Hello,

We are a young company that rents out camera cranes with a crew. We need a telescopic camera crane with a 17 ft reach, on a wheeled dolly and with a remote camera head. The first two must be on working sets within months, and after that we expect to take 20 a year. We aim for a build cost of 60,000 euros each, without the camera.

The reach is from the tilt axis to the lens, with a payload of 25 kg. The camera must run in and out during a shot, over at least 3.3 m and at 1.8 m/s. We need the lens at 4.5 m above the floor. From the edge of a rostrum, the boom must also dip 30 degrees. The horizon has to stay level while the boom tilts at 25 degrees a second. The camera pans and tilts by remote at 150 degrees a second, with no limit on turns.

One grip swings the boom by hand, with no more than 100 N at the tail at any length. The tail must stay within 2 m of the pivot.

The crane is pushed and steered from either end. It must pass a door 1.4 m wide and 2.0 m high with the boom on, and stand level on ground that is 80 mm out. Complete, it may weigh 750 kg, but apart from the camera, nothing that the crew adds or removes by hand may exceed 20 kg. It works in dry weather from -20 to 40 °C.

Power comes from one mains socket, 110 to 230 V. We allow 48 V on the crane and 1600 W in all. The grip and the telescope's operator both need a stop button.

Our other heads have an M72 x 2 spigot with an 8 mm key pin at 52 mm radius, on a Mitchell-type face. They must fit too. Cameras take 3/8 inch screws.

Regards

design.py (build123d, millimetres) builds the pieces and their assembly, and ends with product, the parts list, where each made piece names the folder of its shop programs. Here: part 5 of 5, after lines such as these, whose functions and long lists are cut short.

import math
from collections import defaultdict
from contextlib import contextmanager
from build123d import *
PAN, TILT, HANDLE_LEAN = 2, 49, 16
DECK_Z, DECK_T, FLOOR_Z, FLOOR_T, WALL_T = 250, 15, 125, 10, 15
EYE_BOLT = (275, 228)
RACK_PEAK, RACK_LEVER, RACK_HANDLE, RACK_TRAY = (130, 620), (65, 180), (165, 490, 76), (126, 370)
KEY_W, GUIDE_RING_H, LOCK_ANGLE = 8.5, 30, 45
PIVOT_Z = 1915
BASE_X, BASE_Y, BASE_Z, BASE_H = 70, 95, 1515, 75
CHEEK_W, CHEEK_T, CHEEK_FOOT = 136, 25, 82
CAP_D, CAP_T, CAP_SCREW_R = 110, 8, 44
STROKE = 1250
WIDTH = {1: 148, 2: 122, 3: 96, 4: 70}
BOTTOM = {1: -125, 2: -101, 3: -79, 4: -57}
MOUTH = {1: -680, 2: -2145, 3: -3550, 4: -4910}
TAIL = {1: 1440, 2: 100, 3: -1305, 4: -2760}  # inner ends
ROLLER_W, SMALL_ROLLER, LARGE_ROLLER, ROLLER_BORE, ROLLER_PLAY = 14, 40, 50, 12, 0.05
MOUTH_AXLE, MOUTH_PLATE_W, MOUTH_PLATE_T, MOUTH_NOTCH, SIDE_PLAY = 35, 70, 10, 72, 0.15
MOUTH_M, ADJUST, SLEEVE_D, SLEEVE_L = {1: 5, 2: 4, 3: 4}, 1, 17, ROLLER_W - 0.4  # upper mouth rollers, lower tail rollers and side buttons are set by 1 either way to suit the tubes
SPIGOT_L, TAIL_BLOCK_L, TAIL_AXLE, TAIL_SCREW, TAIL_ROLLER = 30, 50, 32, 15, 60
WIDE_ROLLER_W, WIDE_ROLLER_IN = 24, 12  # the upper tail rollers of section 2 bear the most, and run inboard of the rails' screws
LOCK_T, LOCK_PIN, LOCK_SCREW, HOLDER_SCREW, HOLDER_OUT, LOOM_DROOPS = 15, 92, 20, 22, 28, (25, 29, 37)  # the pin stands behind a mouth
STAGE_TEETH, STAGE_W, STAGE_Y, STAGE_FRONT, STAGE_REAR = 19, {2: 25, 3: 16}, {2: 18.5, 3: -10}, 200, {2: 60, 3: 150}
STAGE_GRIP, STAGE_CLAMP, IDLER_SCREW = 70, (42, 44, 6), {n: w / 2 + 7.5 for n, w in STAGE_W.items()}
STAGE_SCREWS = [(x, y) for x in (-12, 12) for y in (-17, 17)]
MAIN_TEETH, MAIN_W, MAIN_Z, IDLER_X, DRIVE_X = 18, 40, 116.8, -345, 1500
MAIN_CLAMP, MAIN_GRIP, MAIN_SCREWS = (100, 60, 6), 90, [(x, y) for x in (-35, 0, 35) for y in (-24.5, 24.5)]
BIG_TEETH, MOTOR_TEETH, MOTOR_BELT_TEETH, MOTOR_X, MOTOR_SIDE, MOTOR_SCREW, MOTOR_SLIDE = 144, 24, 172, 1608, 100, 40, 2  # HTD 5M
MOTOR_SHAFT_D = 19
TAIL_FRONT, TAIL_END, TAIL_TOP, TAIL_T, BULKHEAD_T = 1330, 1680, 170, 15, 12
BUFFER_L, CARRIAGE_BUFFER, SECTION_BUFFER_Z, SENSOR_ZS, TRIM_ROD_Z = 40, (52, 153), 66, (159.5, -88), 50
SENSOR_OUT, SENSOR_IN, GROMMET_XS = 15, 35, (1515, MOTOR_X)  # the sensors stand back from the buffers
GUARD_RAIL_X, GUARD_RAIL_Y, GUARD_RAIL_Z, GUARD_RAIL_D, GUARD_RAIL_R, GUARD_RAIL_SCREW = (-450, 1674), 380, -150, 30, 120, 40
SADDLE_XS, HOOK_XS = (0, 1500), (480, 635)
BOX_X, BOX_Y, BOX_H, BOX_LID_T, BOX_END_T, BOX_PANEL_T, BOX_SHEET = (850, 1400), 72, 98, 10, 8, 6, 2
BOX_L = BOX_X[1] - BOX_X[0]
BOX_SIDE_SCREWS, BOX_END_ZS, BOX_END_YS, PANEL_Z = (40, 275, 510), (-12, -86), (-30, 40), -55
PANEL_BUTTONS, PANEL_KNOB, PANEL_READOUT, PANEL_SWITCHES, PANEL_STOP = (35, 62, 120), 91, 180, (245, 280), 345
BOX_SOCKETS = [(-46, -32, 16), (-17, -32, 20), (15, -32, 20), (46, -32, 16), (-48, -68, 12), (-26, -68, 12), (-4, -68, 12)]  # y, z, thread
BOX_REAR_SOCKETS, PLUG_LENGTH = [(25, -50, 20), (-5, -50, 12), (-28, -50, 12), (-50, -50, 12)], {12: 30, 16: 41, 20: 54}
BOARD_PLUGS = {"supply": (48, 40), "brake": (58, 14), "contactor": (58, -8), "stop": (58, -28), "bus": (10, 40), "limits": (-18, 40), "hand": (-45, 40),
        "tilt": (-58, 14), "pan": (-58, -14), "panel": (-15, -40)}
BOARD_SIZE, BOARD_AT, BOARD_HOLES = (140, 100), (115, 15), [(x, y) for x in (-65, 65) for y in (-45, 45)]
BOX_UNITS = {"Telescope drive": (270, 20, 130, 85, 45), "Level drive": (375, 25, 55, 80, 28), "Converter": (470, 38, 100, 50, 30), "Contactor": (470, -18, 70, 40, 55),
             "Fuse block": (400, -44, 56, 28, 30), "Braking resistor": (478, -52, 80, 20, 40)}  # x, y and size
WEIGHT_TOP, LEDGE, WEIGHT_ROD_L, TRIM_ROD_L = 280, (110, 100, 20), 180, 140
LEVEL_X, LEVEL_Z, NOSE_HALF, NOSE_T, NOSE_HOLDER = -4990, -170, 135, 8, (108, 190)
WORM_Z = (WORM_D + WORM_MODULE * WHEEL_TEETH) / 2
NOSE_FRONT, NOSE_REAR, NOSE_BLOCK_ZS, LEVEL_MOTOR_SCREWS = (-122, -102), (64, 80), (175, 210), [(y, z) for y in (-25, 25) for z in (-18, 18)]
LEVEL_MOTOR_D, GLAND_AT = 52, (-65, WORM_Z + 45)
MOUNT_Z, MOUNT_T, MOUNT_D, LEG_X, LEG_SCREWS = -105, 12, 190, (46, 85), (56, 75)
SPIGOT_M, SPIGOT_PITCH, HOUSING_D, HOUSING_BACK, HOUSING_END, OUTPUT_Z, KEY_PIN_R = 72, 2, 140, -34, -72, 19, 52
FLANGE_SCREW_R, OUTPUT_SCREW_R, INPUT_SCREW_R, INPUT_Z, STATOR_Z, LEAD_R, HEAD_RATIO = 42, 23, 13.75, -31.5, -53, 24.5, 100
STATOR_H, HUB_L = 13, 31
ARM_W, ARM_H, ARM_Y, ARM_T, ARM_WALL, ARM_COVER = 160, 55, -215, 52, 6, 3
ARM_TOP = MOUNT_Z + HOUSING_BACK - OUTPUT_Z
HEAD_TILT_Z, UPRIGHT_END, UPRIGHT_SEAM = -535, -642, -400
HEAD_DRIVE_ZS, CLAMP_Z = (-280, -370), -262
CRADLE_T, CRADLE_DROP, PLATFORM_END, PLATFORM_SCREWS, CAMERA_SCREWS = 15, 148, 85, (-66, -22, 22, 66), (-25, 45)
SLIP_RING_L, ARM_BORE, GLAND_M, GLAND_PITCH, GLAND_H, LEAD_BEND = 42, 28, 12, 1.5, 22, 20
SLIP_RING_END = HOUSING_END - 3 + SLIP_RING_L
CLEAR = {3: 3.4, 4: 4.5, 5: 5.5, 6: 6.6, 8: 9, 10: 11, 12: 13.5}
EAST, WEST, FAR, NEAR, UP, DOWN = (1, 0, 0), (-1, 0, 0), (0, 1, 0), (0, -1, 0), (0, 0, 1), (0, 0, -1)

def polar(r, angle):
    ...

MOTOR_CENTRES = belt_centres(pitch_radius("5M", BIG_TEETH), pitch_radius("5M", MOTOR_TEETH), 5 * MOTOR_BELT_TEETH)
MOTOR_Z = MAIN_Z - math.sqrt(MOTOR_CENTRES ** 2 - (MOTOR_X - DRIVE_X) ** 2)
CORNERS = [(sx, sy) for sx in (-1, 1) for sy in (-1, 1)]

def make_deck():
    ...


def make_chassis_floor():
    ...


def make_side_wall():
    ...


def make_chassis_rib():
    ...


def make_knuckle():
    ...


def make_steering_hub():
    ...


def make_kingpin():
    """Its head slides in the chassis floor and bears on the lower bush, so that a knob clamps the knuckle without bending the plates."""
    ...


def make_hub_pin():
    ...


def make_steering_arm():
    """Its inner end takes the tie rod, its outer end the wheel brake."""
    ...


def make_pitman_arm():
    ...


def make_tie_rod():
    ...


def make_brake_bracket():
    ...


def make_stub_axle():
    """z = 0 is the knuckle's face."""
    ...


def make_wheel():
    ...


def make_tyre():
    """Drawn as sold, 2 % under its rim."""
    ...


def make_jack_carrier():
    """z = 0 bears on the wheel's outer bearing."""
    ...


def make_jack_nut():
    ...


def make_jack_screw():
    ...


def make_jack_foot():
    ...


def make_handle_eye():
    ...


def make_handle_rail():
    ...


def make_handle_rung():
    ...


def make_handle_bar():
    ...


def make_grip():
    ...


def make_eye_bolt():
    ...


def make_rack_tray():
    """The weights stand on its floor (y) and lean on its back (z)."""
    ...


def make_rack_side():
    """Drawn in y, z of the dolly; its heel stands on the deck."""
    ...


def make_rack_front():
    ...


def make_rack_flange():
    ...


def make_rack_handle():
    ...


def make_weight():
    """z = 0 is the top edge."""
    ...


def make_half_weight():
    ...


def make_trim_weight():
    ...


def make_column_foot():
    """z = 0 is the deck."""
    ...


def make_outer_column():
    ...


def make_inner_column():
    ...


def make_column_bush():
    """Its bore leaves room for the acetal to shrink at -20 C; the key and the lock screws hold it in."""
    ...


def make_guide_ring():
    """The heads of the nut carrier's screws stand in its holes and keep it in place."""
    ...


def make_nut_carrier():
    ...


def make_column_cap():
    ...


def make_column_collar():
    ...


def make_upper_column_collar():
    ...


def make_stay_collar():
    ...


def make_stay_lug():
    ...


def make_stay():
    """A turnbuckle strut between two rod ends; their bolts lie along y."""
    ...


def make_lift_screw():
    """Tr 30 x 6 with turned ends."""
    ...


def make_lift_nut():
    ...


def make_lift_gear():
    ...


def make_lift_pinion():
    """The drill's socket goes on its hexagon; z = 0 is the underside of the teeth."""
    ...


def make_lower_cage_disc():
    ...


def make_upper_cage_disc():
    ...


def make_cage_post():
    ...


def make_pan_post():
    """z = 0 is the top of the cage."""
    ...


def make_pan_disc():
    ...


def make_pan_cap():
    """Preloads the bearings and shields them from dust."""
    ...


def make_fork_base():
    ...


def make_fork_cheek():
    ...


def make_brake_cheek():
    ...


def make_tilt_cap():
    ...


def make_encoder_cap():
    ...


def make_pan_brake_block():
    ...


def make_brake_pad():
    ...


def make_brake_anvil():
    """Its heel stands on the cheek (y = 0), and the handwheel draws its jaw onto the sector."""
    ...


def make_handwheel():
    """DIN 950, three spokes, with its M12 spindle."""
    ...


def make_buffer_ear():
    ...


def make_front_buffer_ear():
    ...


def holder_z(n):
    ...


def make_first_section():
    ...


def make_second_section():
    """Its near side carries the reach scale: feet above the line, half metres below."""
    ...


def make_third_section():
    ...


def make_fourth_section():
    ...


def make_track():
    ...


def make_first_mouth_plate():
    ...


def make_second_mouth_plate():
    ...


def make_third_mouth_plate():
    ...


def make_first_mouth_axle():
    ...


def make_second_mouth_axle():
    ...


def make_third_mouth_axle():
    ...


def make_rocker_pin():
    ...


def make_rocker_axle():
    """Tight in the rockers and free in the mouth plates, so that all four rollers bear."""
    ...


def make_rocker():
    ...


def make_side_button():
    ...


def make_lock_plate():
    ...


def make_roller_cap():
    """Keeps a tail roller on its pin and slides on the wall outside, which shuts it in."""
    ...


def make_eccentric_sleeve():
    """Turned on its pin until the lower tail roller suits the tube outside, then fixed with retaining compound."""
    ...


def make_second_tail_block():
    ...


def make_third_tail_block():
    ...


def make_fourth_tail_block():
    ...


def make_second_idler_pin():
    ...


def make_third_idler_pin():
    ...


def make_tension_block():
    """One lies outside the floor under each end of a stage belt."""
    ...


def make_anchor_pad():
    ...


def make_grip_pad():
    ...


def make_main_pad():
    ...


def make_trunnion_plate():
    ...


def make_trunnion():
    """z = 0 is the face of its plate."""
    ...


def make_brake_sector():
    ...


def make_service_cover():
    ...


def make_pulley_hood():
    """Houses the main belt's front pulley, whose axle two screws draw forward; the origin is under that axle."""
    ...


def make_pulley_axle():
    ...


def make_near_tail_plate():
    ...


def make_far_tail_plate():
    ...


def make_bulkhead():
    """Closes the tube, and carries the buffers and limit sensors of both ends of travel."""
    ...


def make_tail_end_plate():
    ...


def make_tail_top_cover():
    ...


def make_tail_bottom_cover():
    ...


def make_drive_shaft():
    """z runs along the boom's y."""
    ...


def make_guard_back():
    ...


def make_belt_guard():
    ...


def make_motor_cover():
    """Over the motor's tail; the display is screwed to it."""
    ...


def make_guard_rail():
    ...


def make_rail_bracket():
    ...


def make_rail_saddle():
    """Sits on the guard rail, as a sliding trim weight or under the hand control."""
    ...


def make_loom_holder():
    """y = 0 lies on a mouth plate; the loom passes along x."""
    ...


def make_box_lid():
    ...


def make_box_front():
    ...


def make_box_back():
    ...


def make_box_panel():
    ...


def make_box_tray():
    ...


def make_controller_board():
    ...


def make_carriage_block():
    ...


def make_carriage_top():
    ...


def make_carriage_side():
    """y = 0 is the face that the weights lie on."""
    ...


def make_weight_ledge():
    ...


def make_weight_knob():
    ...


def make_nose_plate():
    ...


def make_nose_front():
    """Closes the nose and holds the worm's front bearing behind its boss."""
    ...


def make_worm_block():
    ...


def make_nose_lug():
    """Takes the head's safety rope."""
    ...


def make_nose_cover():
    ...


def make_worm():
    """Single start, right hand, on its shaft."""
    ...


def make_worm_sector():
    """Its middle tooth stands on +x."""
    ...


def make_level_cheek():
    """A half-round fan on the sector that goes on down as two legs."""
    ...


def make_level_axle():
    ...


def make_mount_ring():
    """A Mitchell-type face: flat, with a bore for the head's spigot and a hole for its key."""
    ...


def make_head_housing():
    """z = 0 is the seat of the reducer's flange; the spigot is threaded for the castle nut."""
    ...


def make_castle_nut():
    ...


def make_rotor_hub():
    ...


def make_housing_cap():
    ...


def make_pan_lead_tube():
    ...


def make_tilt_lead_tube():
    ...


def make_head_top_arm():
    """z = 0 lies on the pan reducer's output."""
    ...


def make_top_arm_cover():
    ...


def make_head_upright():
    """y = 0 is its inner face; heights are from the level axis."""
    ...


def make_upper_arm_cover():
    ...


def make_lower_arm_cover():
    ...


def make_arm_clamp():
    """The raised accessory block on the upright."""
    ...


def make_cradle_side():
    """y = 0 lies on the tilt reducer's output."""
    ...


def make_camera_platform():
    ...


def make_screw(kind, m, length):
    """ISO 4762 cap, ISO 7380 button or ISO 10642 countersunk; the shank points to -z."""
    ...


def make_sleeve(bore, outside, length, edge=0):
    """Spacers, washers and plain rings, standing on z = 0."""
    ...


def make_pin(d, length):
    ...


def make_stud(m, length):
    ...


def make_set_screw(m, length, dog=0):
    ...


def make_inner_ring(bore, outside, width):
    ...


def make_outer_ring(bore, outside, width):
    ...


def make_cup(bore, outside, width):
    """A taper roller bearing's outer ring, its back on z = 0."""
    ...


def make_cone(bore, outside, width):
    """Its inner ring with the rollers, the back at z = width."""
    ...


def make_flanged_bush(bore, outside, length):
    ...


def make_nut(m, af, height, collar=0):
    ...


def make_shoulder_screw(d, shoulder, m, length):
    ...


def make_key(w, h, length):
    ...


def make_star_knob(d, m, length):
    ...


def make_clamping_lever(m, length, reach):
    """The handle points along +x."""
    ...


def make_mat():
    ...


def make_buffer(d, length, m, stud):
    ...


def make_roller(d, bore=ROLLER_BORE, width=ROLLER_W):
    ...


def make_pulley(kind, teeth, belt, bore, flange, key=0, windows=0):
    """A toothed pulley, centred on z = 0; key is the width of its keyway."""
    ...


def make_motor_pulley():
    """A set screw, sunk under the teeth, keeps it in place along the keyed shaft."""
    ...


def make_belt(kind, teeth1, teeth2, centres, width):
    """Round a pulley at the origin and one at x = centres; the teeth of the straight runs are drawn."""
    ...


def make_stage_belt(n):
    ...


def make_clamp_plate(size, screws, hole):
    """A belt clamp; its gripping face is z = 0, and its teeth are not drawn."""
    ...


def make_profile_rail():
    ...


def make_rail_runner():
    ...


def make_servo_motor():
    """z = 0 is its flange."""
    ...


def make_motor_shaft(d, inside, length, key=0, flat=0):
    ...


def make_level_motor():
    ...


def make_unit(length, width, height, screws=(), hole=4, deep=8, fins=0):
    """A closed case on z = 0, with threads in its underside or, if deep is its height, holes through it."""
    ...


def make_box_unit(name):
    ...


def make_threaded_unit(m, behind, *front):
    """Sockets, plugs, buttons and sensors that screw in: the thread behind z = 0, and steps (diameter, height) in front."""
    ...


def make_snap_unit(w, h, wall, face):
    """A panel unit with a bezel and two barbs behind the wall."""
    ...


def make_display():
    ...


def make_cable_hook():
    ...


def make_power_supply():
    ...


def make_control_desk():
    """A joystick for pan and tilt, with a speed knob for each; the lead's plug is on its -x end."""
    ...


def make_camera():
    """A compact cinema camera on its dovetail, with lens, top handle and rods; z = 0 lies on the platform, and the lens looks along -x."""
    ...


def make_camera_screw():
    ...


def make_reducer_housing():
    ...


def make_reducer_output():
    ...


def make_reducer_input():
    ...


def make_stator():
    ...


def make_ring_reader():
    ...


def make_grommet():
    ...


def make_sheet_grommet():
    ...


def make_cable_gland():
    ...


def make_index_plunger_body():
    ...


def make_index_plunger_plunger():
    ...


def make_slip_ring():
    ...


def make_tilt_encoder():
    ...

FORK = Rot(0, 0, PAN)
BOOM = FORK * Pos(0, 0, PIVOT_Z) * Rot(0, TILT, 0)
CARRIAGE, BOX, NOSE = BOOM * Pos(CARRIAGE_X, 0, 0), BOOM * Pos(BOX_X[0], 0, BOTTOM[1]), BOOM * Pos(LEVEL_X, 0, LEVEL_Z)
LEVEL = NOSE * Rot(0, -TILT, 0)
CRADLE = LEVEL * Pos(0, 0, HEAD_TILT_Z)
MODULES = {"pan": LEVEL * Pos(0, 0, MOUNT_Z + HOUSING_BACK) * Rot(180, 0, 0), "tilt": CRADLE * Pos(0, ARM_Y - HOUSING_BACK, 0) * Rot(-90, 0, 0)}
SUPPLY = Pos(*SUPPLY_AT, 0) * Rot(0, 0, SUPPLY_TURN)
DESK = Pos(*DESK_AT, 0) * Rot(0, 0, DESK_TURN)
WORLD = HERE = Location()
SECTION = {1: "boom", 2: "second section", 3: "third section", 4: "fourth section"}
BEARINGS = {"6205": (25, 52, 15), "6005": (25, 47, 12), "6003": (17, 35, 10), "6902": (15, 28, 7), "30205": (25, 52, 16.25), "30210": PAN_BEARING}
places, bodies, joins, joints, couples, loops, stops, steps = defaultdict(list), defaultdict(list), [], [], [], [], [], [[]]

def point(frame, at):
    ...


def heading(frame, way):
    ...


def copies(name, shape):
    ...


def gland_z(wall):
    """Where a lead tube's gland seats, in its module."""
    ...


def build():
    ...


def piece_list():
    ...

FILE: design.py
# ================================================================ cables
def cable(d, *legs, finish="black rubber"):
    """Legs are (body, frame, points); a point is (x, y, z) or (x, y, z, way), and without a way it heads from the one before to the one after."""
    spots = [(body, point(frame, p[:3]), heading(frame, p[3]) if len(p) > 3 else None) for body, frame, points in legs for p in points]
    chord = lambda a, b: (Vector(spots[b][1]) - Vector(spots[a][1])).normalized()
    between = lambda k: heading(WORLD, tuple(chord(max(k - 1, 0), max(k, 1)) + chord(min(k, len(spots) - 2), min(k + 1, len(spots) - 1))))
    return {"d": d, "finish": finish, "through": [[body, at, way or between(k)] for k, (body, at, way) in enumerate(spots)]}


def plug(k, sockets=BOX_SOCKETS):
    """Where the lead of a socket of the box leaves its plug, in the boom's frame."""
    y, z, m = sockets[k]
    return BOX_X[0] - PLUG_LENGTH[m] if sockets is BOX_SOCKETS else BOX_X[1] + PLUG_LENGTH[m], y, BOTTOM[1] + z


def loom(d, socket, up, sag):
    """From the box over the near cheek, in three loops through the red holders, and round the nose to the junction box."""
    x, y, z = plug(socket)
    legs = [("boom", BOOM, [(x, y, z, WEST), (560, -62, -165 + up), (400, -98 - up, -125), (330, -98, -55 + up), (215, -100, 25 + up), (0, -102, 88 + up),
            (-204, -102, 58 + up), (-434, -106, 40 + up)])]
    holders = [(SECTION[n], MOUTH[n] + MOUTH_AXLE, WIDTH[n] / 2 + MOUTH_PLATE_T, holder_z(n)) for n in (1, 2, 3)] + [(SECTION[4], LEVEL_X + NOSE_HOLDER[0], WIDTH[4] / 2
            + NOSE_T, LEVEL_Z + NOSE_HOLDER[1])]
    droops = [0, *[angle + sag for angle in LOOM_DROOPS], 35]
    for k, (body, x, y, z) in enumerate(holders):
        (a, b), (c, e), y, z = polar(1, droops[k]), polar(1, droops[k + 1]), -y - HOLDER_OUT, z + up
        legs.append((body, BOOM, [(x + 48, y, z - 20 * b, (-a, 0, b)), (x + 10, y, z, WEST), (x - 10, y, z, WEST), (x - 48, y, z - 20 * e, (-c, 0, -e))]))
    return cable(d, *legs, ("level", LEVEL, [(-15, -62, 92 + up), (-110, -52, 58 + 2 * up), (-178 - 2 * up, -36, 5), (-208 - up, -22, -62),
            (-182, -2 * up - 8, MOUNT_Z - 17), (-114, -2 * up - 6, MOUNT_Z - 20, EAST)]))


def up_the_column(y):
    """The way that the floor leads share: over the deck, beside the column, up the far cheek and under the boom."""
    return [("dolly", WORLD, [(480, y - 90, 25), (345, y - 90, 215), (255, y - 50, 330), (207, y, 580), (165, y, 1090)]), ("column", WORLD, [(140, y + 60, 1380)]),
            ("fork", FORK, [(105 - y, 122, 1500), (60 - y, 142, 1630), (48 - y, 140, 1790)]), ("boom", BOOM,
                [(150, 112 - y / 2, -15 + y), (330, 96 - y / 2, -125), (500, 60 - y / 2, -185)])]


def power_cables():
    inlet, outlet = ("dolly", SUPPLY, [(190, 50, 48, WEST)]), ("dolly", SUPPLY, [(-195, -60, 48, WEST)])
    coil = [(HOOK_XS[1] + u, 34 - 2 * k, v - 213) for k in range(9) for u, v in [polar(56, 90 - 90 * k)]]
    x, y, z = plug(0, BOX_REAR_SOCKETS)
    return [
        cable(9, ("dolly", WORLD, [(1560, -750, 4.5), (1457, -598, 4.5), (1385, -420, 4.5), (1300, -385, 12)]), inlet),
        cable(11, outlet, ("dolly", WORLD, [(715, -455, 12), (650, -400, 5.5), (680, -280, 5.5), (780, -215, 5.5), (750, -125, 5.5), (620, -120, 5.5)]),
            *up_the_column(-22), ("boom", BOOM, [(*plug(2), EAST)])),
        cable(7, ("dolly", DESK, [(-185, 0, 40, WEST)]), ("dolly", WORLD, [(1136, -733, 3.5, (-0.74, 0.67, 0)), (1017, -625, 3.5), (830, -545, 3.5), (690, -520, 3.5), (700, -390, 24), (770, -300, 3.5), (690, -235, 18),
            (600, -170, 3.5)]), *up_the_column(-8),
              ("boom", BOOM, coil + [(*plug(3), EAST)])),
        loom(12, 1, -3.6, 0), loom(7, 0, 6.1, 4),
        cable(11, ("boom", BOOM, [(x, y, z, EAST), (1515, y, -225), (1545, y, -330), (1625, 15, -362), (1662, 5, -285), (MOTOR_X, 0, -160, UP),
            (MOTOR_X, 0, MOTOR_Z - MOTOR_SIDE / 2 - 8, UP)])),
    ]


def signal_cables():
    rear, far, top = [("boom", BOOM, [(*plug(k, BOX_REAR_SOCKETS), EAST)]) for k in (1, 2, 3)], BASE_Y + CHEEK_T + CAP_T, PIVOT_Z
    sensor = lambda z: (TAIL[1] + SENSOR_IN, 0, z, WEST)
    to_box = lambda k, dy: ("boom", BOOM, [(130, 135 + dy, 10), (320, 112 + dy, -135), (520, 20 + dy, -225), (*plug(k), EAST)])
    return [
        cable(4, rear[0], ("boom", BOOM, [(1500, -4, -160), (1515, -4, -120, UP), sensor(SENSOR_ZS[1])])),
        cable(4, rear[0], ("boom", BOOM, [(1505, 2, -168), (1518, 4, -120, UP), (1535, -25, 20), (1545, -42, 115), (1515, -18, SENSOR_ZS[0]), sensor(SENSOR_ZS[0])])),
        cable(5, rear[1], ("boom", BOOM, [(1500, -50, -205), (1580, -120, -190), (MOTOR_X, -WIDTH[1] / 2 - TAIL_T - 52, MOTOR_Z - 64, UP)])),
        cable(6, rear[2], ("boom", BOOM, [(1490, -80, -240), (1440, -220, -330), (1345, -335, -250), (1325, -GUARD_RAIL_Y + 30, -130),
            (SADDLE_XS[1] - 120, -GUARD_RAIL_Y, GUARD_RAIL_Z + 47, EAST)]), finish="grey rubber"),
        cable(4, ("fork", FORK, [(22, far + 14, top, EAST)]), to_box(5, 0)),
        cable(4, ("fork", FORK, [(0, 92, BASE_Z - 5, FAR), (0, 118, BASE_Z - 5, FAR), (8, 134, BASE_Z + 15, UP), (30, 132, 1700), (50, 150, top - 60)]), to_box(6, 6)),
    ]


def head_cables():
    pan, tilt, flange, bed = MODULES["pan"], MODULES["tilt"], HOUSING_END - 5.5, CRADLE_T - CRADLE_DROP
    drive = lambda k, up: (20, ARM_Y - 18, HEAD_DRIVE_ZS[k] + 28 * up, DOWN)
    inward = lambda body, frame, s, end: cable(3, (body, frame, [(0, s * 7, flange, DOWN), (0, s * 16, flange - 6.5, (0, s, 0)), (0, s * LEAD_R, flange, UP),
            (0, s * LEAD_R, end, UP)]))
    tubed = lambda body, frame, wall: (body, frame, [(0, 0, z, UP) for z in (SLIP_RING_END, gland_z(wall), gland_z(wall) + GLAND_H)])
    behind = lambda y, z0, z1, out: cable(5, ("cradle", CRADLE, [(100, y, bed + z0, EAST), (out, y, bed + (z0 + z1) / 2, DOWN), (100 if z1 > 70 else 110, y, bed + z1, WEST)]))
    return [
        cable(6, ("level", LEVEL, [(-93, -38, MOUNT_Z - 10, NEAR), (-80, -85, MOUNT_Z + 25), (-40, -85, -10)]),
              (SECTION[4], NOSE, [(GLAND_AT[0], -98, WORM_Z + 10), (GLAND_AT[0], -68, GLAND_AT[1], FAR), (GLAND_AT[0], -32, GLAND_AT[1], FAR), (-30, 0, GLAND_AT[1], EAST),
                                  (NOSE_REAR[0], 0, GLAND_AT[1], EAST), (95, 0, GLAND_AT[1], EAST), (120, 0, WORM_Z + LEVEL_MOTOR_D / 2, DOWN)])),
        cable(5, ("level", LEVEL, [(-88, -38, MOUNT_Z - 28, NEAR), (-62, -100, MOUNT_Z - 5), (-25, -75, MOUNT_Z + 50), (-4, -22, MOUNT_Z + 62)]),
            ("level", pan, [(0, 0, flange, UP)])),
        cable(5, (SECTION[4], NOSE, [(NOSE_HOLDER[0] - 55, -72, 160), (45, -66, 60), (120, -60, 28)])),  # the spare lead for a monitor, and its plug
        cable(26, (SECTION[4], NOSE, [(120, -60, 28), (185, -60, 32)]), finish="black plastic"),
        *[inward(*module, *lead) for module in (("level", pan), ("head", tilt)) for lead in ((1, STATOR_Z - 4.5), (-1, STATOR_Z - 9))],  # to the stator, and to the encoder
        cable(6, tubed("head", pan, ARM_WALL), ("head", pan, [(0, LEAD_BEND, gland_z(ARM_WALL) + GLAND_H + LEAD_BEND, FAR)]),
              ("head", LEVEL, [(27, ARM_Y + 25, ARM_TOP - 31, NEAR), (27, ARM_Y - 8, ARM_TOP - 31, NEAR), (27, ARM_Y - 30, ARM_TOP - 56, DOWN),
                  drive(0, 1)])),
        cable(6, ("head", LEVEL, [drive(0, -1), drive(1, 1)])),
        cable(5, ("head", LEVEL, [drive(1, -1), (8, ARM_Y - 40, HEAD_TILT_Z + 55, DOWN), (0, ARM_Y - 43, HEAD_TILT_Z + 17, DOWN)])),
        cable(6, tubed("cradle", tilt, CRADLE_T), ("cradle", CRADLE, [(0, -65, 0, FAR)])),
        behind(-30, 182, 8, 215), behind(0, 135, 90, 200),
    ]


def box_wiring():
    """Inside the box, each lead arches from one terminal to the next."""
    floor = BOX_SHEET - BOX_H
    unit_at = lambda name, dx, dy: (BOX_UNITS[name][0] + dx, BOX_UNITS[name][1] + dy, floor + BOX_UNITS[name][4], UP)
    board = lambda name: (BOARD_AT[0] + BOARD_PLUGS[name][0], BOARD_AT[1] + BOARD_PLUGS[name][1], floor + 13.6, UP)
    front = lambda k: (18, *BOX_SOCKETS[k][:2], EAST)
    back = lambda k: (BOX_L - 18, *BOX_REAR_SOCKETS[k][:2], WEST)
    panel = lambda x, deep=24: (x, deep - BOX_Y, PANEL_Z, FAR)
    leads = [(6, front(2), unit_at("Contactor", -20, 0)), (6, unit_at("Contactor", 0, 8), unit_at("Telescope drive", 50, 25)),
            (4, unit_at("Contactor", 20, 8), unit_at("Fuse block", 18, 6)),
             (4, unit_at("Fuse block", 18, -6), unit_at("Converter", 20, 15)), (6, unit_at("Contactor", -10, -10), unit_at("Fuse block", -8, 6)),
                 (4, unit_at("Telescope drive", 55, -15), unit_at("Braking resistor", -25, 0)),
             (6, unit_at("Telescope drive", 30, 35), back(0)), (4, unit_at("Fuse block", 0, -6), unit_at("Level drive", 10, 10)),
                 (3, unit_at("Converter", -40, 15), board("supply")),
             (4, unit_at("Level drive", -10, -20), front(1)), (4, unit_at("Fuse block", -18, -6), front(0)), (3, board("bus"), unit_at("Telescope drive", -50, 0)),
             (3, unit_at("Telescope drive", 50, -30), unit_at("Level drive", 0, -30)), (3, board("bus"), front(3)), (3, board("contactor"), unit_at("Contactor", -28, -12)),
             (3, board("brake"), back(0)), (3, board("stop"), panel(PANEL_STOP, 42)), (3, board("limits"), back(1)), (3, board("bus"), back(2)), (3, board("hand"), back(3)),
             (3, board("tilt"), front(5)), (3, board("pan"), front(6)), (3, board("bus"), (BOX_END_T + 14, 38, -68, EAST)),
                 *[(3, board("panel"), panel(x)) for x in (*PANEL_BUTTONS, PANEL_KNOB)],
             *[(3, board("panel"), panel(x, 20)) for x in (PANEL_READOUT, *PANEL_SWITCHES)], (3, board("bus"), front(0))]
    wires = []
    for k, (d, a, b) in enumerate(leads):
        way, high = Vector(b[0] - a[0], b[1] - a[1]), -BOX_LID_T - 6 - 4 * (k % 3)
        level = tuple(way.normalized())
        over = lambda p, lean: (p[0] + lean * level[0] + 10 * p[3][0], p[1] + lean * level[1] + 14 * p[3][1], high, level)
        arch = [over(a, 28), over(b, -28)] if way.length > 110 else [((a[0] + b[0]) / 2, (a[1] + b[1]) / 2, max(a[2], b[2], -62) + 20, level)]
        wires.append(cable(d, ("boom", BOX, [a, *arch, (*b[:3], tuple(-v for v in b[3]))])))
    return wires


def straps():
    """The transport straps hang from the racks' handles, through the eye bolts, to the floor."""
    x, y = EYE_BOLT
    fall = [(190, RACK_HANDLE[0] + 22, RACK_HANDLE[1] + 15), (228, 235, 400), (x - 8, y + 38, DECK_Z + 45), (x, y, DECK_Z + 23, NEAR), (x + 22, y - 55, DECK_Z + 14),
            (345, 150, 160), (385, 165, 25)]
    heap = [(470, 200, 7), (510, 130, 7), (440, 95, 7), (425, 170, 32), (480, 235, 22)]
    return [cable(14, ("dolly", WORLD, [(sx * p[0], sy * p[1], p[2], *[(0, -sy, 0)] * (len(p) > 3)) for p in fall + heap * (sx > 0 and sy > 0)]),
            finish="#e8681c plastic") for sx, sy in CORNERS]


def cable_list():
    return power_cables() + signal_cables() + head_cables() + box_wiring() + straps()


if __name__ == "__main__":
    build()
    assembly = Compound(children=[
        *copies("Deck", make_deck()),  # Deck

        *copies("Side wall", make_side_wall()),  # Side wall
        *copies("Chassis rib", make_chassis_rib()),  # Chassis rib
        *copies("Countersunk screw M8x35", make_screw("Countersunk", 8, 35)),  # Countersunk screw M8x35
        *copies("Column foot", make_column_foot()),  # Column foot
        *copies("Pinion bush", make_flanged_bush(20, 23, 21)),  # Pinion bush
        *copies("Bearing 30205 inner ring", make_cone(*BEARINGS["30205"])),  # Bearing 30205 inner ring
        *copies("Bearing 30205 outer ring", make_cup(*BEARINGS["30205"])),  # Bearing 30205 outer ring
        *copies("Lift screw", make_lift_screw()),  # Lift screw
        *copies("Lift nut", make_lift_nut()),  # Lift nut
        *copies("Bearing 6005 inner ring", make_inner_ring(*BEARINGS["6005"])),  # Bearing 6005 inner ring
        *copies("Bearing 6005 outer ring", make_outer_ring(*BEARINGS["6005"])),  # Bearing 6005 outer ring
        *copies("Key 6x6x30", make_key(6, 6, 30)),  # Key 6x6x30
        *copies("Spacer 10x40x8", make_sleeve(10.1, 40, 8)),  # Spacer 10x40x8
        *copies("Cap screw with thread lock M10x25", make_screw("Cap", 10, 25)),  # Cap screw with thread lock M10x25
        *copies("Cap screw M12x35", make_screw("Cap", 12, 35)),  # Cap screw M12x35
        *copies("Lift gear", make_lift_gear()),  # Lift gear
        *copies("End washer M8", make_sleeve(8.4, 30, 2)),  # End washer M8
        *copies("Button screw with thread lock M8x20", make_screw("Button", 8, 20)),  # Button screw with thread lock M8x20
        *copies("Lift pinion", make_lift_pinion()),  # Lift pinion
        *copies("Shaft collar", make_sleeve(19.93, 32, 14, 0.5)),  # Shaft collar
        *copies("Chassis floor", make_chassis_floor()),  # Chassis floor
        *copies("Countersunk screw M8x30", make_screw("Countersunk", 8, 30)),  # Countersunk screw M8x30
        *copies("Eye bolt", make_eye_bolt()),  # Eye bolt
        *copies("Knuckle", make_knuckle()),  # Knuckle
        *copies("Kingpin bush", make_flanged_bush(25, 28, 21)),  # Kingpin bush
        *copies("Kingpin", make_kingpin()),  # Kingpin
        *copies("Hub pin", make_hub_pin()),  # Hub pin
        *copies("Kingpin washer", make_sleeve(10.5, 36, 3)),  # Kingpin washer
        *copies("Kingpin knob", make_star_knob(50, 10, 20)),  # Kingpin knob
        *copies("Steering arm", make_steering_arm()),  # Steering arm
        *copies("Stub axle", make_stub_axle()),  # Stub axle
        *copies("Dowel pin 8x50", make_pin(8, 50)),  # Dowel pin 8x50
        *copies("Brake bracket", make_brake_bracket()),  # Brake bracket
        *copies("Wheel brake lever", make_clamping_lever(10, 40, 78)),  # Wheel brake lever
        *copies("Cap screw M6x20", make_screw("Cap", 6, 20)),  # Cap screw M6x20
        *copies("Wheel", make_wheel()),  # Wheel
        *copies("Tyre", make_tyre()),  # Tyre
        *copies("Bearing 6205 inner ring", make_inner_ring(*BEARINGS["6205"])),  # Bearing 6205 inner ring
        *copies("Bearing 6205 outer ring", make_outer_ring(*BEARINGS["6205"])),  # Bearing 6205 outer ring
        *copies("Spacer 25x32x26", make_sleeve(25.1, 32, 26)),  # Spacer 25x32x26
        *copies("Jack carrier", make_jack_carrier()),  # Jack carrier
        *copies("Jack nut", make_jack_nut()),  # Jack nut
        *copies("Jack screw", make_jack_screw()),  # Jack screw
        *copies("Jack foot", make_jack_foot()),  # Jack foot
        *copies("Nut carrier", make_nut_carrier()),  # Nut carrier
        *copies("Cap screw with thread lock M6x25", make_screw("Cap", 6, 25)),  # Cap screw with thread lock M6x25
        *copies("Inner column", make_inner_column()),  # Inner column
        *copies("Guide ring", make_guide_ring()),  # Guide ring
        *copies("Cap screw with thread lock M6x20", make_screw("Cap", 6, 20)),  # Cap screw with thread lock M6x20
        *copies("Outer column", make_outer_column()),  # Outer column
        *copies("Button screw M8x20", make_screw("Button", 8, 20)),  # Button screw M8x20
        *copies("Column collar", make_column_collar()),  # Column collar
        *copies("Cap screw M8x40", make_screw("Cap", 8, 40)),  # Cap screw M8x40
        *copies("Stay collar", make_stay_collar()),  # Stay collar
        *copies("Upper column collar", make_upper_column_collar()),  # Upper column collar
        *copies("Column bush", make_column_bush()),  # Column bush
        *copies("Column key", make_set_screw(12, 35, KEY_W)),  # Column key
        *copies("Column lock screw", make_set_screw(10, 30)),  # Column lock screw
        *copies("Stay lug", make_stay_lug()),  # Stay lug
        *copies("Cap screw M8x25", make_screw("Cap", 8, 25)),  # Cap screw M8x25
        *copies("Stay", make_stay()),  # Stay
        *copies("Cap screw M10x30", make_screw("Cap", 10, 30)),  # Cap screw M10x30
        *copies("Column cap", make_column_cap()),  # Column cap
        *copies("Countersunk screw M6x20", make_screw("Countersunk", 6, 20)),  # Countersunk screw M6x20
        *copies("Lower cage disc", make_lower_cage_disc()),  # Lower cage disc
        *copies("Cage post", make_cage_post()),  # Cage post
        *copies("Countersunk screw M10x35", make_screw("Countersunk", 10, 35)),  # Countersunk screw M10x35
        *copies("Cap screw M10x35", make_screw("Cap", 10, 35)),  # Cap screw M10x35
        *copies("Upper cage disc", make_upper_cage_disc()),  # Upper cage disc
        *copies("Pan post", make_pan_post()),  # Pan post
        *copies("Cap screw M10x25", make_screw("Cap", 10, 25)),  # Cap screw M10x25
        *copies("Pan disc", make_pan_disc()),  # Pan disc
        *copies("Countersunk screw M6x16", make_screw("Countersunk", 6, 16)),  # Countersunk screw M6x16
        *copies("Pan encoder ring", make_sleeve(100, 127, 11)),  # Pan encoder ring
        *copies("Steering hub", make_steering_hub()),  # Steering hub
        *copies("Spacer 10x24x1", make_sleeve(10.1, 24, 1)),  # Spacer 10x24x1
        *copies("Button screw with thread lock M10x20", make_screw("Button", 10, 20)),  # Button screw with thread lock M10x20
        *copies("Pitman arm", make_pitman_arm()),  # Pitman arm
        *copies("Dowel pin 20x28", make_pin(20, 28)),  # Dowel pin 20x28
        *copies("Handle stop pin", make_pin(10, 100)),  # Handle stop pin
        *copies("Handle bar", make_handle_bar()),  # Handle bar
        *copies("Handle rail", make_handle_rail()),  # Handle rail
        *copies("Handle rung", make_handle_rung()),  # Handle rung
        *copies("Handle eye", make_handle_eye()),  # Handle eye
        *copies("Grip", make_grip()),  # Grip
        *copies("Handle pin", make_shoulder_screw(11.98, 102, 10, 12)),  # Handle pin
        *copies("Lock nut M10", make_nut(10, 16, 8.4, 3)),  # Lock nut M10
        *copies("Tie rod", make_tie_rod()),  # Tie rod
        *copies("Tie rod screw", make_shoulder_screw(11.98, 8.3, 10, 9)),  # Tie rod screw
        *copies("Fork base", make_fork_base()),  # Fork base
        *copies("Bearing 30210 inner ring", make_cone(*BEARINGS["30210"])),  # Bearing 30210 inner ring
        *copies("Bearing 30210 outer ring", make_cup(*BEARINGS["30210"])),  # Bearing 30210 outer ring
        *copies("Pan encoder reader", make_unit(34, 28, 9, [(x, 0) for x in (-12, 12)], CLEAR[4], 9)),  # Pan encoder reader
        *copies("Button screw M4x16", make_screw("Button", 4, 16)),  # Button screw M4x16
        *copies("Pan cap", make_pan_cap()),  # Pan cap
        *copies("Countersunk screw with thread lock M8x25", make_screw("Countersunk", 8, 25)),  # Countersunk screw with thread lock M8x25
        *copies("Buffer ear", make_buffer_ear()),  # Buffer ear
        *copies("Cap screw M6x35", make_screw("Cap", 6, 35)),  # Cap screw M6x35
        *copies("Tilt buffer", make_buffer(25, 20, 6, 8)),  # Tilt buffer
        *copies("Front buffer ear", make_front_buffer_ear()),  # Front buffer ear
        *copies("First section", make_first_section()),  # First section
        *copies("Trunnion plate", make_trunnion_plate()),  # Trunnion plate
        *copies("Trunnion", make_trunnion()),  # Trunnion
        *copies("Countersunk screw with thread lock M6x16", make_screw("Countersunk", 6, 16)),  # Countersunk screw with thread lock M6x16
        *copies("Button screw M6x18", make_screw("Button", 6, 18)),  # Button screw M6x18
        *copies("Brake sector", make_brake_sector()),  # Brake sector
        *copies("Button screw with thread lock M6x10", make_screw("Button", 6, 10)),  # Button screw with thread lock M6x10
        *copies("Brake anvil", make_brake_anvil()),  # Brake anvil
        *copies("Dowel pin 10x28", make_pin(10, 28)),  # Dowel pin 10x28
        *copies("Brake cheek", make_brake_cheek()),  # Brake cheek
        *copies("Brake pad", make_brake_pad()),  # Brake pad
        *copies("Cap screw M5x35", make_screw("Cap", 5, 35)),  # Cap screw M5x35
        *copies("Pan brake block", make_pan_brake_block()),  # Pan brake block
        *copies("Cap screw M6x40", make_screw("Cap", 6, 40)),  # Cap screw M6x40
        *copies("Tilt cap", make_tilt_cap()),  # Tilt cap
        *copies("Countersunk screw M5x16", make_screw("Countersunk", 5, 16)),  # Countersunk screw M5x16
        *copies("Handwheel", make_handwheel()),  # Handwheel
        *copies("Pan brake lever", make_clamping_lever(10, 32, 78)),  # Pan brake lever
        *copies("Fork cheek", make_fork_cheek()),  # Fork cheek
        *copies("Encoder cap", make_encoder_cap()),  # Encoder cap
        *copies("Tilt encoder", make_tilt_encoder()),  # Tilt encoder
        *copies("Tilt encoder shaft", make_motor_shaft(5.97, 23, 14)),  # Tilt encoder shaft
        *copies("Button screw M3x10", make_screw("Button", 3, 10)),  # Button screw M3x10
        *copies("Second section", make_second_section()),  # Second section
        *copies("Track", make_track()),  # Track
        *copies("Countersunk screw with thread lock M3x6", make_screw("Countersunk", 3, 6)),  # Countersunk screw with thread lock M3x6
        *copies("Second tail block", make_second_tail_block()),  # Second tail block
        *copies("Button screw with thread lock M5x12", make_screw("Button", 5, 12)),  # Button screw with thread lock M5x12
        *copies("Dowel pin 12x130", make_pin(12, 130)),  # Dowel pin 12x130
        *copies("Wide tail roller", make_roller(TAIL_ROLLER, width=WIDE_ROLLER_W)),  # Wide tail roller
        *copies("Spacer 12x18x12", make_sleeve(12.1, 18, WIDE_ROLLER_IN)),  # Spacer 12x18x12
        *copies("Tail roller", make_roller(TAIL_ROLLER)),  # Tail roller
        *copies("Roller cap", make_roller_cap()),  # Roller cap
        *copies("Eccentric sleeve", make_eccentric_sleeve()),  # Eccentric sleeve
        *copies("Lower tail roller", make_roller(TAIL_ROLLER, SLEEVE_D)),  # Lower tail roller
        *copies("Second idler pin", make_second_idler_pin()),  # Second idler pin
        *copies("Second stage idler", make_pulley("AT5", STAGE_TEETH, STAGE_W[2], 10.02, (33, 1))),  # Second stage idler
        *copies("Button screw with thread lock M4x8", make_screw("Button", 4, 8)),  # Button screw with thread lock M4x8
        *copies("Main pad", make_main_pad()),  # Main pad
        *copies("Main clamp", make_clamp_plate(MAIN_CLAMP, MAIN_SCREWS, "sunk")),  # Main clamp
        *copies("Countersunk screw with thread lock M4x16", make_screw("Countersunk", 4, 16)),  # Countersunk screw with thread lock M4x16
        *copies("Anchor pad", make_anchor_pad()),  # Anchor pad
        *copies("Anchor clamp", make_clamp_plate(STAGE_CLAMP, STAGE_SCREWS, 4)),  # Anchor clamp
        *copies("Tension block", make_tension_block()),  # Tension block
        *copies("Button screw with thread lock M4x25", make_screw("Button", 4, 25)),  # Button screw with thread lock M4x25
        *copies("Cap screw with thread lock M5x70", make_screw("Cap", 5, 70)),  # Cap screw with thread lock M5x70
        *copies("First mouth axle", make_first_mouth_axle()),  # First mouth axle
        *copies("Upper roller", make_roller(SMALL_ROLLER)),  # Upper roller
        *copies("Spacer 12x18x17", make_sleeve(12.1, 18, 17)),  # Spacer 12x18x17
        *copies("Rocker axle", make_rocker_axle()),  # Rocker axle
        *copies("Rocker", make_rocker()),  # Rocker
        *copies("Lower roller", make_roller(LARGE_ROLLER)),  # Lower roller
        *copies("Rocker pin", make_rocker_pin()),  # Rocker pin
        *copies("Spacer 12x18x8.5", make_sleeve(12.1, 18, 8.5)),  # Spacer 12x18x8.5
        *copies("Side button", make_side_button()),  # Side button
        *copies("First mouth plate", make_first_mouth_plate()),  # First mouth plate
        *copies("Button screw with thread lock M5x16", make_screw("Button", 5, 16)),  # Button screw with thread lock M5x16
        *copies("Set screw M6x10", make_set_screw(6, 10)),  # Set screw M6x10
        *copies("Set screw M5x20", make_set_screw(5, 20)),  # Set screw M5x20
        *copies("Loom holder", make_loom_holder()),  # Loom holder
        *copies("Button screw M5x12", make_screw("Button", 5, 12)),  # Button screw M5x12
        *copies("Third section", make_third_section()),  # Third section
        *copies("Third tail block", make_third_tail_block()),  # Third tail block
        *copies("Dowel pin 12x108", make_pin(12, 108)),  # Dowel pin 12x108
        *copies("Third idler pin", make_third_idler_pin()),  # Third idler pin
        *copies("Third stage idler", make_pulley("AT5", STAGE_TEETH, STAGE_W[3], 10.02, (33, 1))),  # Third stage idler
        *copies("Grip pad", make_grip_pad()),  # Grip pad
        *copies("Grip clamp", make_clamp_plate(STAGE_CLAMP, STAGE_SCREWS, CLEAR[4])),  # Grip clamp
        *copies("Button screw with thread lock M4x20", make_screw("Button", 4, 20)),  # Button screw with thread lock M4x20
        *copies("Second mouth axle", make_second_mouth_axle()),  # Second mouth axle
        *copies("Second mouth plate", make_second_mouth_plate()),  # Second mouth plate
        *copies("Button screw with thread lock M4x16", make_screw("Button", 4, 16)),  # Button screw with thread lock M4x16
        *copies("Lock plate", make_lock_plate()),  # Lock plate
        *copies("Transport lock body", make_index_plunger_body()),  # Transport lock body
        *copies("Transport lock plunger", make_index_plunger_plunger()),  # Transport lock plunger
        *copies("Fourth section", make_fourth_section()),  # Fourth section
        *copies("Fourth tail block", make_fourth_tail_block()),  # Fourth tail block
        *copies("Dowel pin 12x82", make_pin(12, 82)),  # Dowel pin 12x82
        *copies("Third mouth axle", make_third_mouth_axle()),  # Third mouth axle
        *copies("Third mouth plate", make_third_mouth_plate()),  # Third mouth plate
        *copies("Second stage belt", make_stage_belt(2)),  # Second stage belt
        *copies("Third stage belt", make_stage_belt(3)),  # Third stage belt
        *copies("Profile rail", make_profile_rail()),  # Profile rail
        *copies("Rail runner", make_rail_runner()),  # Rail runner
        *copies("Cap screw M5x16", make_screw("Cap", 5, 16)),  # Cap screw M5x16
        *copies("Bulkhead", make_bulkhead()),  # Bulkhead
        *copies("End buffer", make_buffer(30, BUFFER_L, 8, 11)),  # End buffer
        *copies("Limit sensor", make_threaded_unit(12, SENSOR_IN, (12, SENSOR_OUT))),  # Limit sensor
        *copies("Sensor nut", make_nut(12, 18, 6)),  # Sensor nut
        *copies("Far tail plate", make_far_tail_plate()),  # Far tail plate
        *copies("Tail end plate", make_tail_end_plate()),  # Tail end plate
        *copies("Trim rod", make_stud(16, TRIM_ROD_L)),  # Trim rod
        *copies("Trim rod nut", make_nut(16, 24, 14.8)),  # Trim rod nut
        *copies("Countersunk screw with thread lock M6x20", make_screw("Countersunk", 6, 20)),  # Countersunk screw with thread lock M6x20
        *copies("Countersunk screw with thread lock M6x25", make_screw("Countersunk", 6, 25)),  # Countersunk screw with thread lock M6x25
        *copies("Telescope motor", make_servo_motor()),  # Telescope motor
        *copies("Telescope motor shaft", make_motor_shaft(MOTOR_SHAFT_D, 59, 52, 6)),  # Telescope motor shaft
        *copies("Drive shaft", make_drive_shaft()),  # Drive shaft
        *copies("Key 8x7x20", make_key(8, 7, 20)),  # Key 8x7x20
        *copies("Main pulley", make_pulley("AT10", MAIN_TEETH, MAIN_W, 25.02, (61, 3), 8)),  # Main pulley
        *copies("Spacer 25x32x50", make_sleeve(25.1, 32, 50)),  # Spacer 25x32x50
        *copies("Near tail plate", make_near_tail_plate()),  # Near tail plate
        *copies("Guard back", make_guard_back()),  # Guard back
        *copies("Spacer 25x32x12.5", make_sleeve(25.1, 32, 12.5)),  # Spacer 25x32x12.5
        *copies("Large pulley", make_pulley("5M", BIG_TEETH, 25, 25.02, None, 8, 6)),  # Large pulley
        *copies("Button screw with thread lock M8x16", make_screw("Button", 8, 16)),  # Button screw with thread lock M8x16
        *copies("Motor pulley", make_motor_pulley()),  # Motor pulley
        *copies("Motor belt", make_belt("5M", BIG_TEETH, MOTOR_TEETH, MOTOR_CENTRES, 25)),  # Motor belt
        *copies("Belt guard", make_belt_guard()),  # Belt guard
        *copies("Button screw M5x20", make_screw("Button", 5, 20)),  # Button screw M5x20
        *copies("Motor cover", make_motor_cover()),  # Motor cover
        *copies("Cap screw M4x45", make_screw("Cap", 4, 45)),  # Cap screw M4x45
        *copies("Display", make_display()),  # Display
        *copies("Cap screw M4x12", make_screw("Cap", 4, 12)),  # Cap screw M4x12
        *copies("Pulley hood", make_pulley_hood()),  # Pulley hood
        *copies("Front pulley", make_pulley("AT10", MAIN_TEETH, MAIN_W, 12.02, (61, 3))),  # Front pulley
        *copies("Pulley axle", make_pulley_axle()),  # Pulley axle
        *copies("Cap screw with thread lock M5x90", make_screw("Cap", 5, 90)),  # Cap screw with thread lock M5x90
        *copies("Cap screw M6x70", make_screw("Cap", 6, 70)),  # Cap screw M6x70
        *copies("Carriage block", make_carriage_block()),  # Carriage block
        *copies("Countersunk screw with thread lock M4x20", make_screw("Countersunk", 4, 20)),  # Countersunk screw with thread lock M4x20
        *copies("Cap screw with thread lock M5x30", make_screw("Cap", 5, 30)),  # Cap screw with thread lock M5x30
        *copies("Main belt", make_belt("AT10", MAIN_TEETH, MAIN_TEETH, DRIVE_X - IDLER_X, MAIN_W)),  # Main belt
        *copies("Tail top cover", make_tail_top_cover()),  # Tail top cover
        *copies("Button screw M4x10", make_screw("Button", 4, 10)),  # Button screw M4x10
        *copies("Tail bottom cover", make_tail_bottom_cover()),  # Tail bottom cover
        *copies("Sheet grommet", make_sheet_grommet()),  # Sheet grommet
        *copies("Button screw M6x12", make_screw("Button", 6, 12)),  # Button screw M6x12
        *copies("Weight knob", make_weight_knob()),  # Weight knob
        *copies("Service cover", make_service_cover()),  # Service cover
        *copies("Button screw M4x6", make_screw("Button", 4, 6)),  # Button screw M4x6
        *copies("Button screw M4x8", make_screw("Button", 4, 8)),  # Button screw M4x8
        *copies("Cable hook", make_cable_hook()),  # Cable hook
        *copies("Carriage top", make_carriage_top()),  # Carriage top
        *copies("Carriage side", make_carriage_side()),  # Carriage side
        *copies("Weight ledge", make_weight_ledge()),  # Weight ledge
        *copies("Weight rod", make_stud(16, WEIGHT_ROD_L)),  # Weight rod
        *copies("Box lid", make_box_lid()),  # Box lid
        *copies("Button screw M6x16", make_screw("Button", 6, 16)),  # Button screw M6x16
        *copies("Box tray", make_box_tray()),  # Box tray
        *copies("Box front", make_box_front()),  # Box front
        *copies("Box back", make_box_back()),  # Box back
        *copies("Telescope drive", make_box_unit("Telescope drive")),  # Telescope drive
        *copies("Level drive", make_box_unit("Level drive")),  # Level drive
        *copies("Converter", make_box_unit("Converter")),  # Converter
        *copies("Contactor", make_box_unit("Contactor")),  # Contactor
        *copies("Fuse block", make_box_unit("Fuse block")),  # Fuse block
        *copies("Braking resistor", make_box_unit("Braking resistor")),  # Braking resistor
        *copies("Standoff", make_nut(3, 5.5, 12)),  # Standoff
        *copies("Button screw M3x6", make_screw("Button", 3, 6)),  # Button screw M3x6
        *copies("Controller board", make_controller_board()),  # Controller board
        *copies("Socket M16", make_threaded_unit(16, 18, (22, 5), (20, 36))),  # Socket M16
        *copies("Socket M20", make_threaded_unit(20, 18, (27, 6), (25, 22), (21, 26))),  # Socket M20
        *copies("Socket M12", make_threaded_unit(12, 18, (17, 4), (14, 26))),  # Socket M12
        *copies("D socket", make_snap_unit(40, 12, BOX_END_T, 5)),  # D socket
        *copies("Box panel", make_box_panel()),  # Box panel
        *copies("Button screw M4x12", make_screw("Button", 4, 12)),  # Button screw M4x12
        *copies("Push button", make_threaded_unit(16, 24, (20, 3), (14, 3))),  # Push button
        *copies("Damping knob", make_threaded_unit(16, 24, (21, 3), (19, 15))),  # Damping knob
        *copies("Readout", make_snap_unit(45, 26, BOX_PANEL_T, 1)),  # Readout
        *copies("Rocker switch", make_snap_unit(22, 30, BOX_PANEL_T, 5)),  # Rocker switch
        *copies("Emergency stop", make_threaded_unit(22, 42, (30, 8), (22, 10), (40, 16))),  # Emergency stop
        *copies("Worm block", make_worm_block()),  # Worm block
        *copies("Bearing 6003 inner ring", make_inner_ring(*BEARINGS["6003"])),  # Bearing 6003 inner ring
        *copies("Bearing 6003 outer ring", make_outer_ring(*BEARINGS["6003"])),  # Bearing 6003 outer ring
        *copies("Level motor", make_level_motor()),  # Level motor
        *copies("Level motor shaft", make_motor_shaft(10, 29, 28, flat=1)),  # Level motor shaft
        *copies("Cap screw with thread lock M4x20", make_screw("Cap", 4, 20)),  # Cap screw with thread lock M4x20
        *copies("Worm", make_worm()),  # Worm
        *copies("Set screw M5x6", make_set_screw(5, 6)),  # Set screw M5x6
        *copies("Nose front", make_nose_front()),  # Nose front
        *copies("Level axle", make_level_axle()),  # Level axle
        *copies("Level cheek", make_level_cheek()),  # Level cheek
        *copies("Worm sector", make_worm_sector()),  # Worm sector
        *copies("Button screw M6x50", make_screw("Button", 6, 50)),  # Button screw M6x50
        *copies("Lock nut M6", make_nut(6, 10, 5.2, 1.8)),  # Lock nut M6
        *copies("Mount ring", make_mount_ring()),  # Mount ring
        *copies("Junction box", make_unit(42, 76, 40, [(13, -28), (13, 28)], 4, 10)),  # Junction box
        *copies("Button screw M4x20", make_screw("Button", 4, 20)),  # Button screw M4x20
        *copies("Nose plate", make_nose_plate()),  # Nose plate
        *copies("Button screw with thread lock M4x12", make_screw("Button", 4, 12)),  # Button screw with thread lock M4x12
        *copies("Cable gland", make_cable_gland()),  # Cable gland
        *copies("Bearing 6902 inner ring", make_inner_ring(*BEARINGS["6902"])),  # Bearing 6902 inner ring
        *copies("Bearing 6902 outer ring", make_outer_ring(*BEARINGS["6902"])),  # Bearing 6902 outer ring
        *copies("End washer M6", make_sleeve(6.4, 18, 1.6)),  # End washer M6
        *copies("Button screw with thread lock M6x12", make_screw("Button", 6, 12)),  # Button screw with thread lock M6x12
        *copies("Blanking plug", make_threaded_unit(12, 8, (16, 3))),  # Blanking plug
        *copies("Nose cover", make_nose_cover()),  # Nose cover
        *copies("Nose lug", make_nose_lug()),  # Nose lug
        *copies("Head housing", make_head_housing()),  # Head housing
        *copies("Dowel pin 8x18", make_pin(8, 18)),  # Dowel pin 8x18
        *copies("Reducer housing", make_reducer_housing()),  # Reducer housing
        *copies("Reducer output", make_reducer_output()),  # Reducer output
        *copies("Reducer input", make_reducer_input()),  # Reducer input
        *copies("Cap screw with thread lock M3x16", make_screw("Cap", 3, 16)),  # Cap screw with thread lock M3x16
        *copies("Rotor hub", make_rotor_hub()),  # Rotor hub
        *copies("Cap screw with thread lock M3x35", make_screw("Cap", 3, 35)),  # Cap screw with thread lock M3x35
        *copies("Head stator", make_stator()),  # Head stator
        *copies("Head rotor", make_sleeve(33, 41.8, STATOR_H + 4)),  # Head rotor
        *copies("Head encoder ring", make_sleeve(33, 41, 4)),  # Head encoder ring
        *copies("Head encoder reader", make_ring_reader()),  # Head encoder reader
        *copies("Housing cap", make_housing_cap()),  # Housing cap
        *copies("Grommet", make_grommet()),  # Grommet
        *copies("Slip ring", make_slip_ring()),  # Slip ring
        *copies("Head top arm", make_head_top_arm()),  # Head top arm
        *copies("Pan lead tube", make_pan_lead_tube()),  # Pan lead tube
        *copies("Cap screw with thread lock M4x16", make_screw("Cap", 4, 16)),  # Cap screw with thread lock M4x16
        *copies("Top arm cover", make_top_arm_cover()),  # Top arm cover
        *copies("Countersunk screw M3x8", make_screw("Countersunk", 3, 8)),  # Countersunk screw M3x8
        *copies("Head upright", make_head_upright()),  # Head upright
        *copies("Castle nut", make_castle_nut()),  # Castle nut
        *copies("Head drive", make_unit(74, 56, 18, [(-30, 0), (30, 0)], CLEAR[3], 18)),  # Head drive
        *copies("Cap screw M3x25", make_screw("Cap", 3, 25)),  # Cap screw M3x25
        *copies("Upper arm cover", make_upper_arm_cover()),  # Upper arm cover
        *copies("Lower arm cover", make_lower_arm_cover()),  # Lower arm cover
        *copies("Arm clamp", make_arm_clamp()),  # Arm clamp
        *copies("Cradle side", make_cradle_side()),  # Cradle side
        *copies("Camera platform", make_camera_platform()),  # Camera platform
        *copies("Cap screw with thread lock M6x30", make_screw("Cap", 6, 30)),  # Cap screw with thread lock M6x30
        *copies("Tilt lead tube", make_tilt_lead_tube()),  # Tilt lead tube
        *copies("Cap screw with thread lock M4x25", make_screw("Cap", 4, 25)),  # Cap screw with thread lock M4x25
        *copies("Camera", make_camera()),  # Camera
        *copies("Camera screw", make_camera_screw()),  # Camera screw
        *copies("Weight", make_weight()),  # Weight
        *copies("Trim weight", make_trim_weight()),  # Trim weight
        *copies("Rail bracket", make_rail_bracket()),  # Rail bracket
        *copies("Guard rail", make_guard_rail()),  # Guard rail
        *copies("Cap screw M6x50", make_screw("Cap", 6, 50)),  # Cap screw M6x50
        *copies("Rail saddle", make_rail_saddle()),  # Rail saddle
        *copies("Saddle knob", make_star_knob(32, 8, 16)),  # Saddle knob
        *copies("Hand control", make_unit(240, 56, 40, [(-35, 0), (35, 0)], CLEAR[4], 40)),  # Hand control
        *copies("Cap screw M4x50", make_screw("Cap", 4, 50)),  # Cap screw M4x50
        *copies("Rack tray", make_rack_tray()),  # Rack tray
        *copies("Rack side", make_rack_side()),  # Rack side
        *copies("Rack front", make_rack_front()),  # Rack front
        *copies("Rack flange", make_rack_flange()),  # Rack flange
        *copies("Rack handle", make_rack_handle()),  # Rack handle
        *copies("Rack lever", make_clamping_lever(8, 16, 63)),  # Rack lever
        *copies("Rack mat", make_mat()),  # Rack mat
        *copies("Half weight", make_half_weight()),  # Half weight
        *copies("Power supply", make_power_supply()),  # Power supply
        *copies("Control desk", make_control_desk()),  # Control desk
    ])
    product = {
        "name": "Telescopic camera crane, 17 ft, with dolly and remote head",
        "yearly": 20,
        "pieces": piece_list(),
        "bodies": dict(bodies),
        "joins": joins,
        "joints": joints,
        "stops": stops,
        "loops": loops,
        "couples": couples,
        # Telescope: 4 N m x 6 on a pulley of 57.3, at 95 %. Level: 6 N m x 106, at 44 %. Head: 0.65 N m x 100, at 65 %, within the reducer's 40 and 82.
        "drives": [
            {"joint": "telescope", "by": ["Telescope motor-1", "Telescope motor shaft-1"], "rated": 790, "peak": 2380, "speed": 730, "brake": True},
            {"joint": "level", "by": ["Level motor-1", "Level motor shaft-1"], "rated": 280, "peak": 400, "speed": 30},
            {"joint": "head pan", "by": ["Head stator-1", "Head rotor-1"], "rated": 40, "peak": 82, "speed": 180},
            {"joint": "head tilt", "by": ["Head stator-2", "Head rotor-2"], "rated": 40, "peak": 82, "speed": 180},
        ],
        "tools": [{"on": "Camera platform-1", "at": point(CRADLE, (0, 0, CRADLE_T - CRADLE_DROP)), "payload_kg": 25}],
        # Rails: 48 V 33 A from the floor supply, through the supply lead, the 40 A fuse and the contactor to the telescope drive, which dumps into the braking resistor;
        # on from the contactor through a 15 A fuse to the level drive, and through a 5 A fuse and the thin loom to the head's two drives. Mains, its fuse and its earth stay in the supply's case.
        # 24 V 5 A from the converter (5 A fuse, fed ahead of the contactor) for the board, the brake, the sensors, the display and the control desk; 5 V and 3.3 V from the board's own regulators.
        # The board caps the crane's draw at 48 V to 1350 W, and the level drive's to 500 W; the telescope gives way first.
        # Telescope motor, its encoder and its brake: telescope drive and the board's brake output, by the motor lead under the tail.
        # Level motor and its encoder: level drive, by the thick loom, the junction box and the lead through the nose's gland.
        # Head motors and their encoders: one head drive each, by the slip rings. Inclinometer: in the junction box. The thin loom brings them 24 V, the bus and the stop line.
        # Tilt and pan encoders, limit sensors, hand control, control desk, display and panel: the board's inputs, by the front and rear sockets.
        # Emergency stop and the hand control's stop button: in series with the coils of contactor and brake, and on the drives' safe torque off inputs.
        "cables": cable_list(),
        "order": steps[0],
        "beside": ["Power supply-1", "Control desk-1"],
        "show": [
            {"move": {"tilt": -TILT, "level": TILT, "head tilt": 20}, "seconds": 1.6},
            {"move": {"telescope": STROKE, "head pan": 90}, "seconds": 1.8},
            {"move": {"pan": -50, "lift": -200, "head tilt": -25}, "seconds": 1.3},
            {"move": {"telescope": 0, "tilt": 0, "level": 0, "pan": 0, "lift": 0, "head pan": 0, "head tilt": 0}, "seconds": 2.2},
        ],
        "spec": {"grams": 653000, "volts": 48, "watts": 1600, "celsius": [-20, 40]},
    }
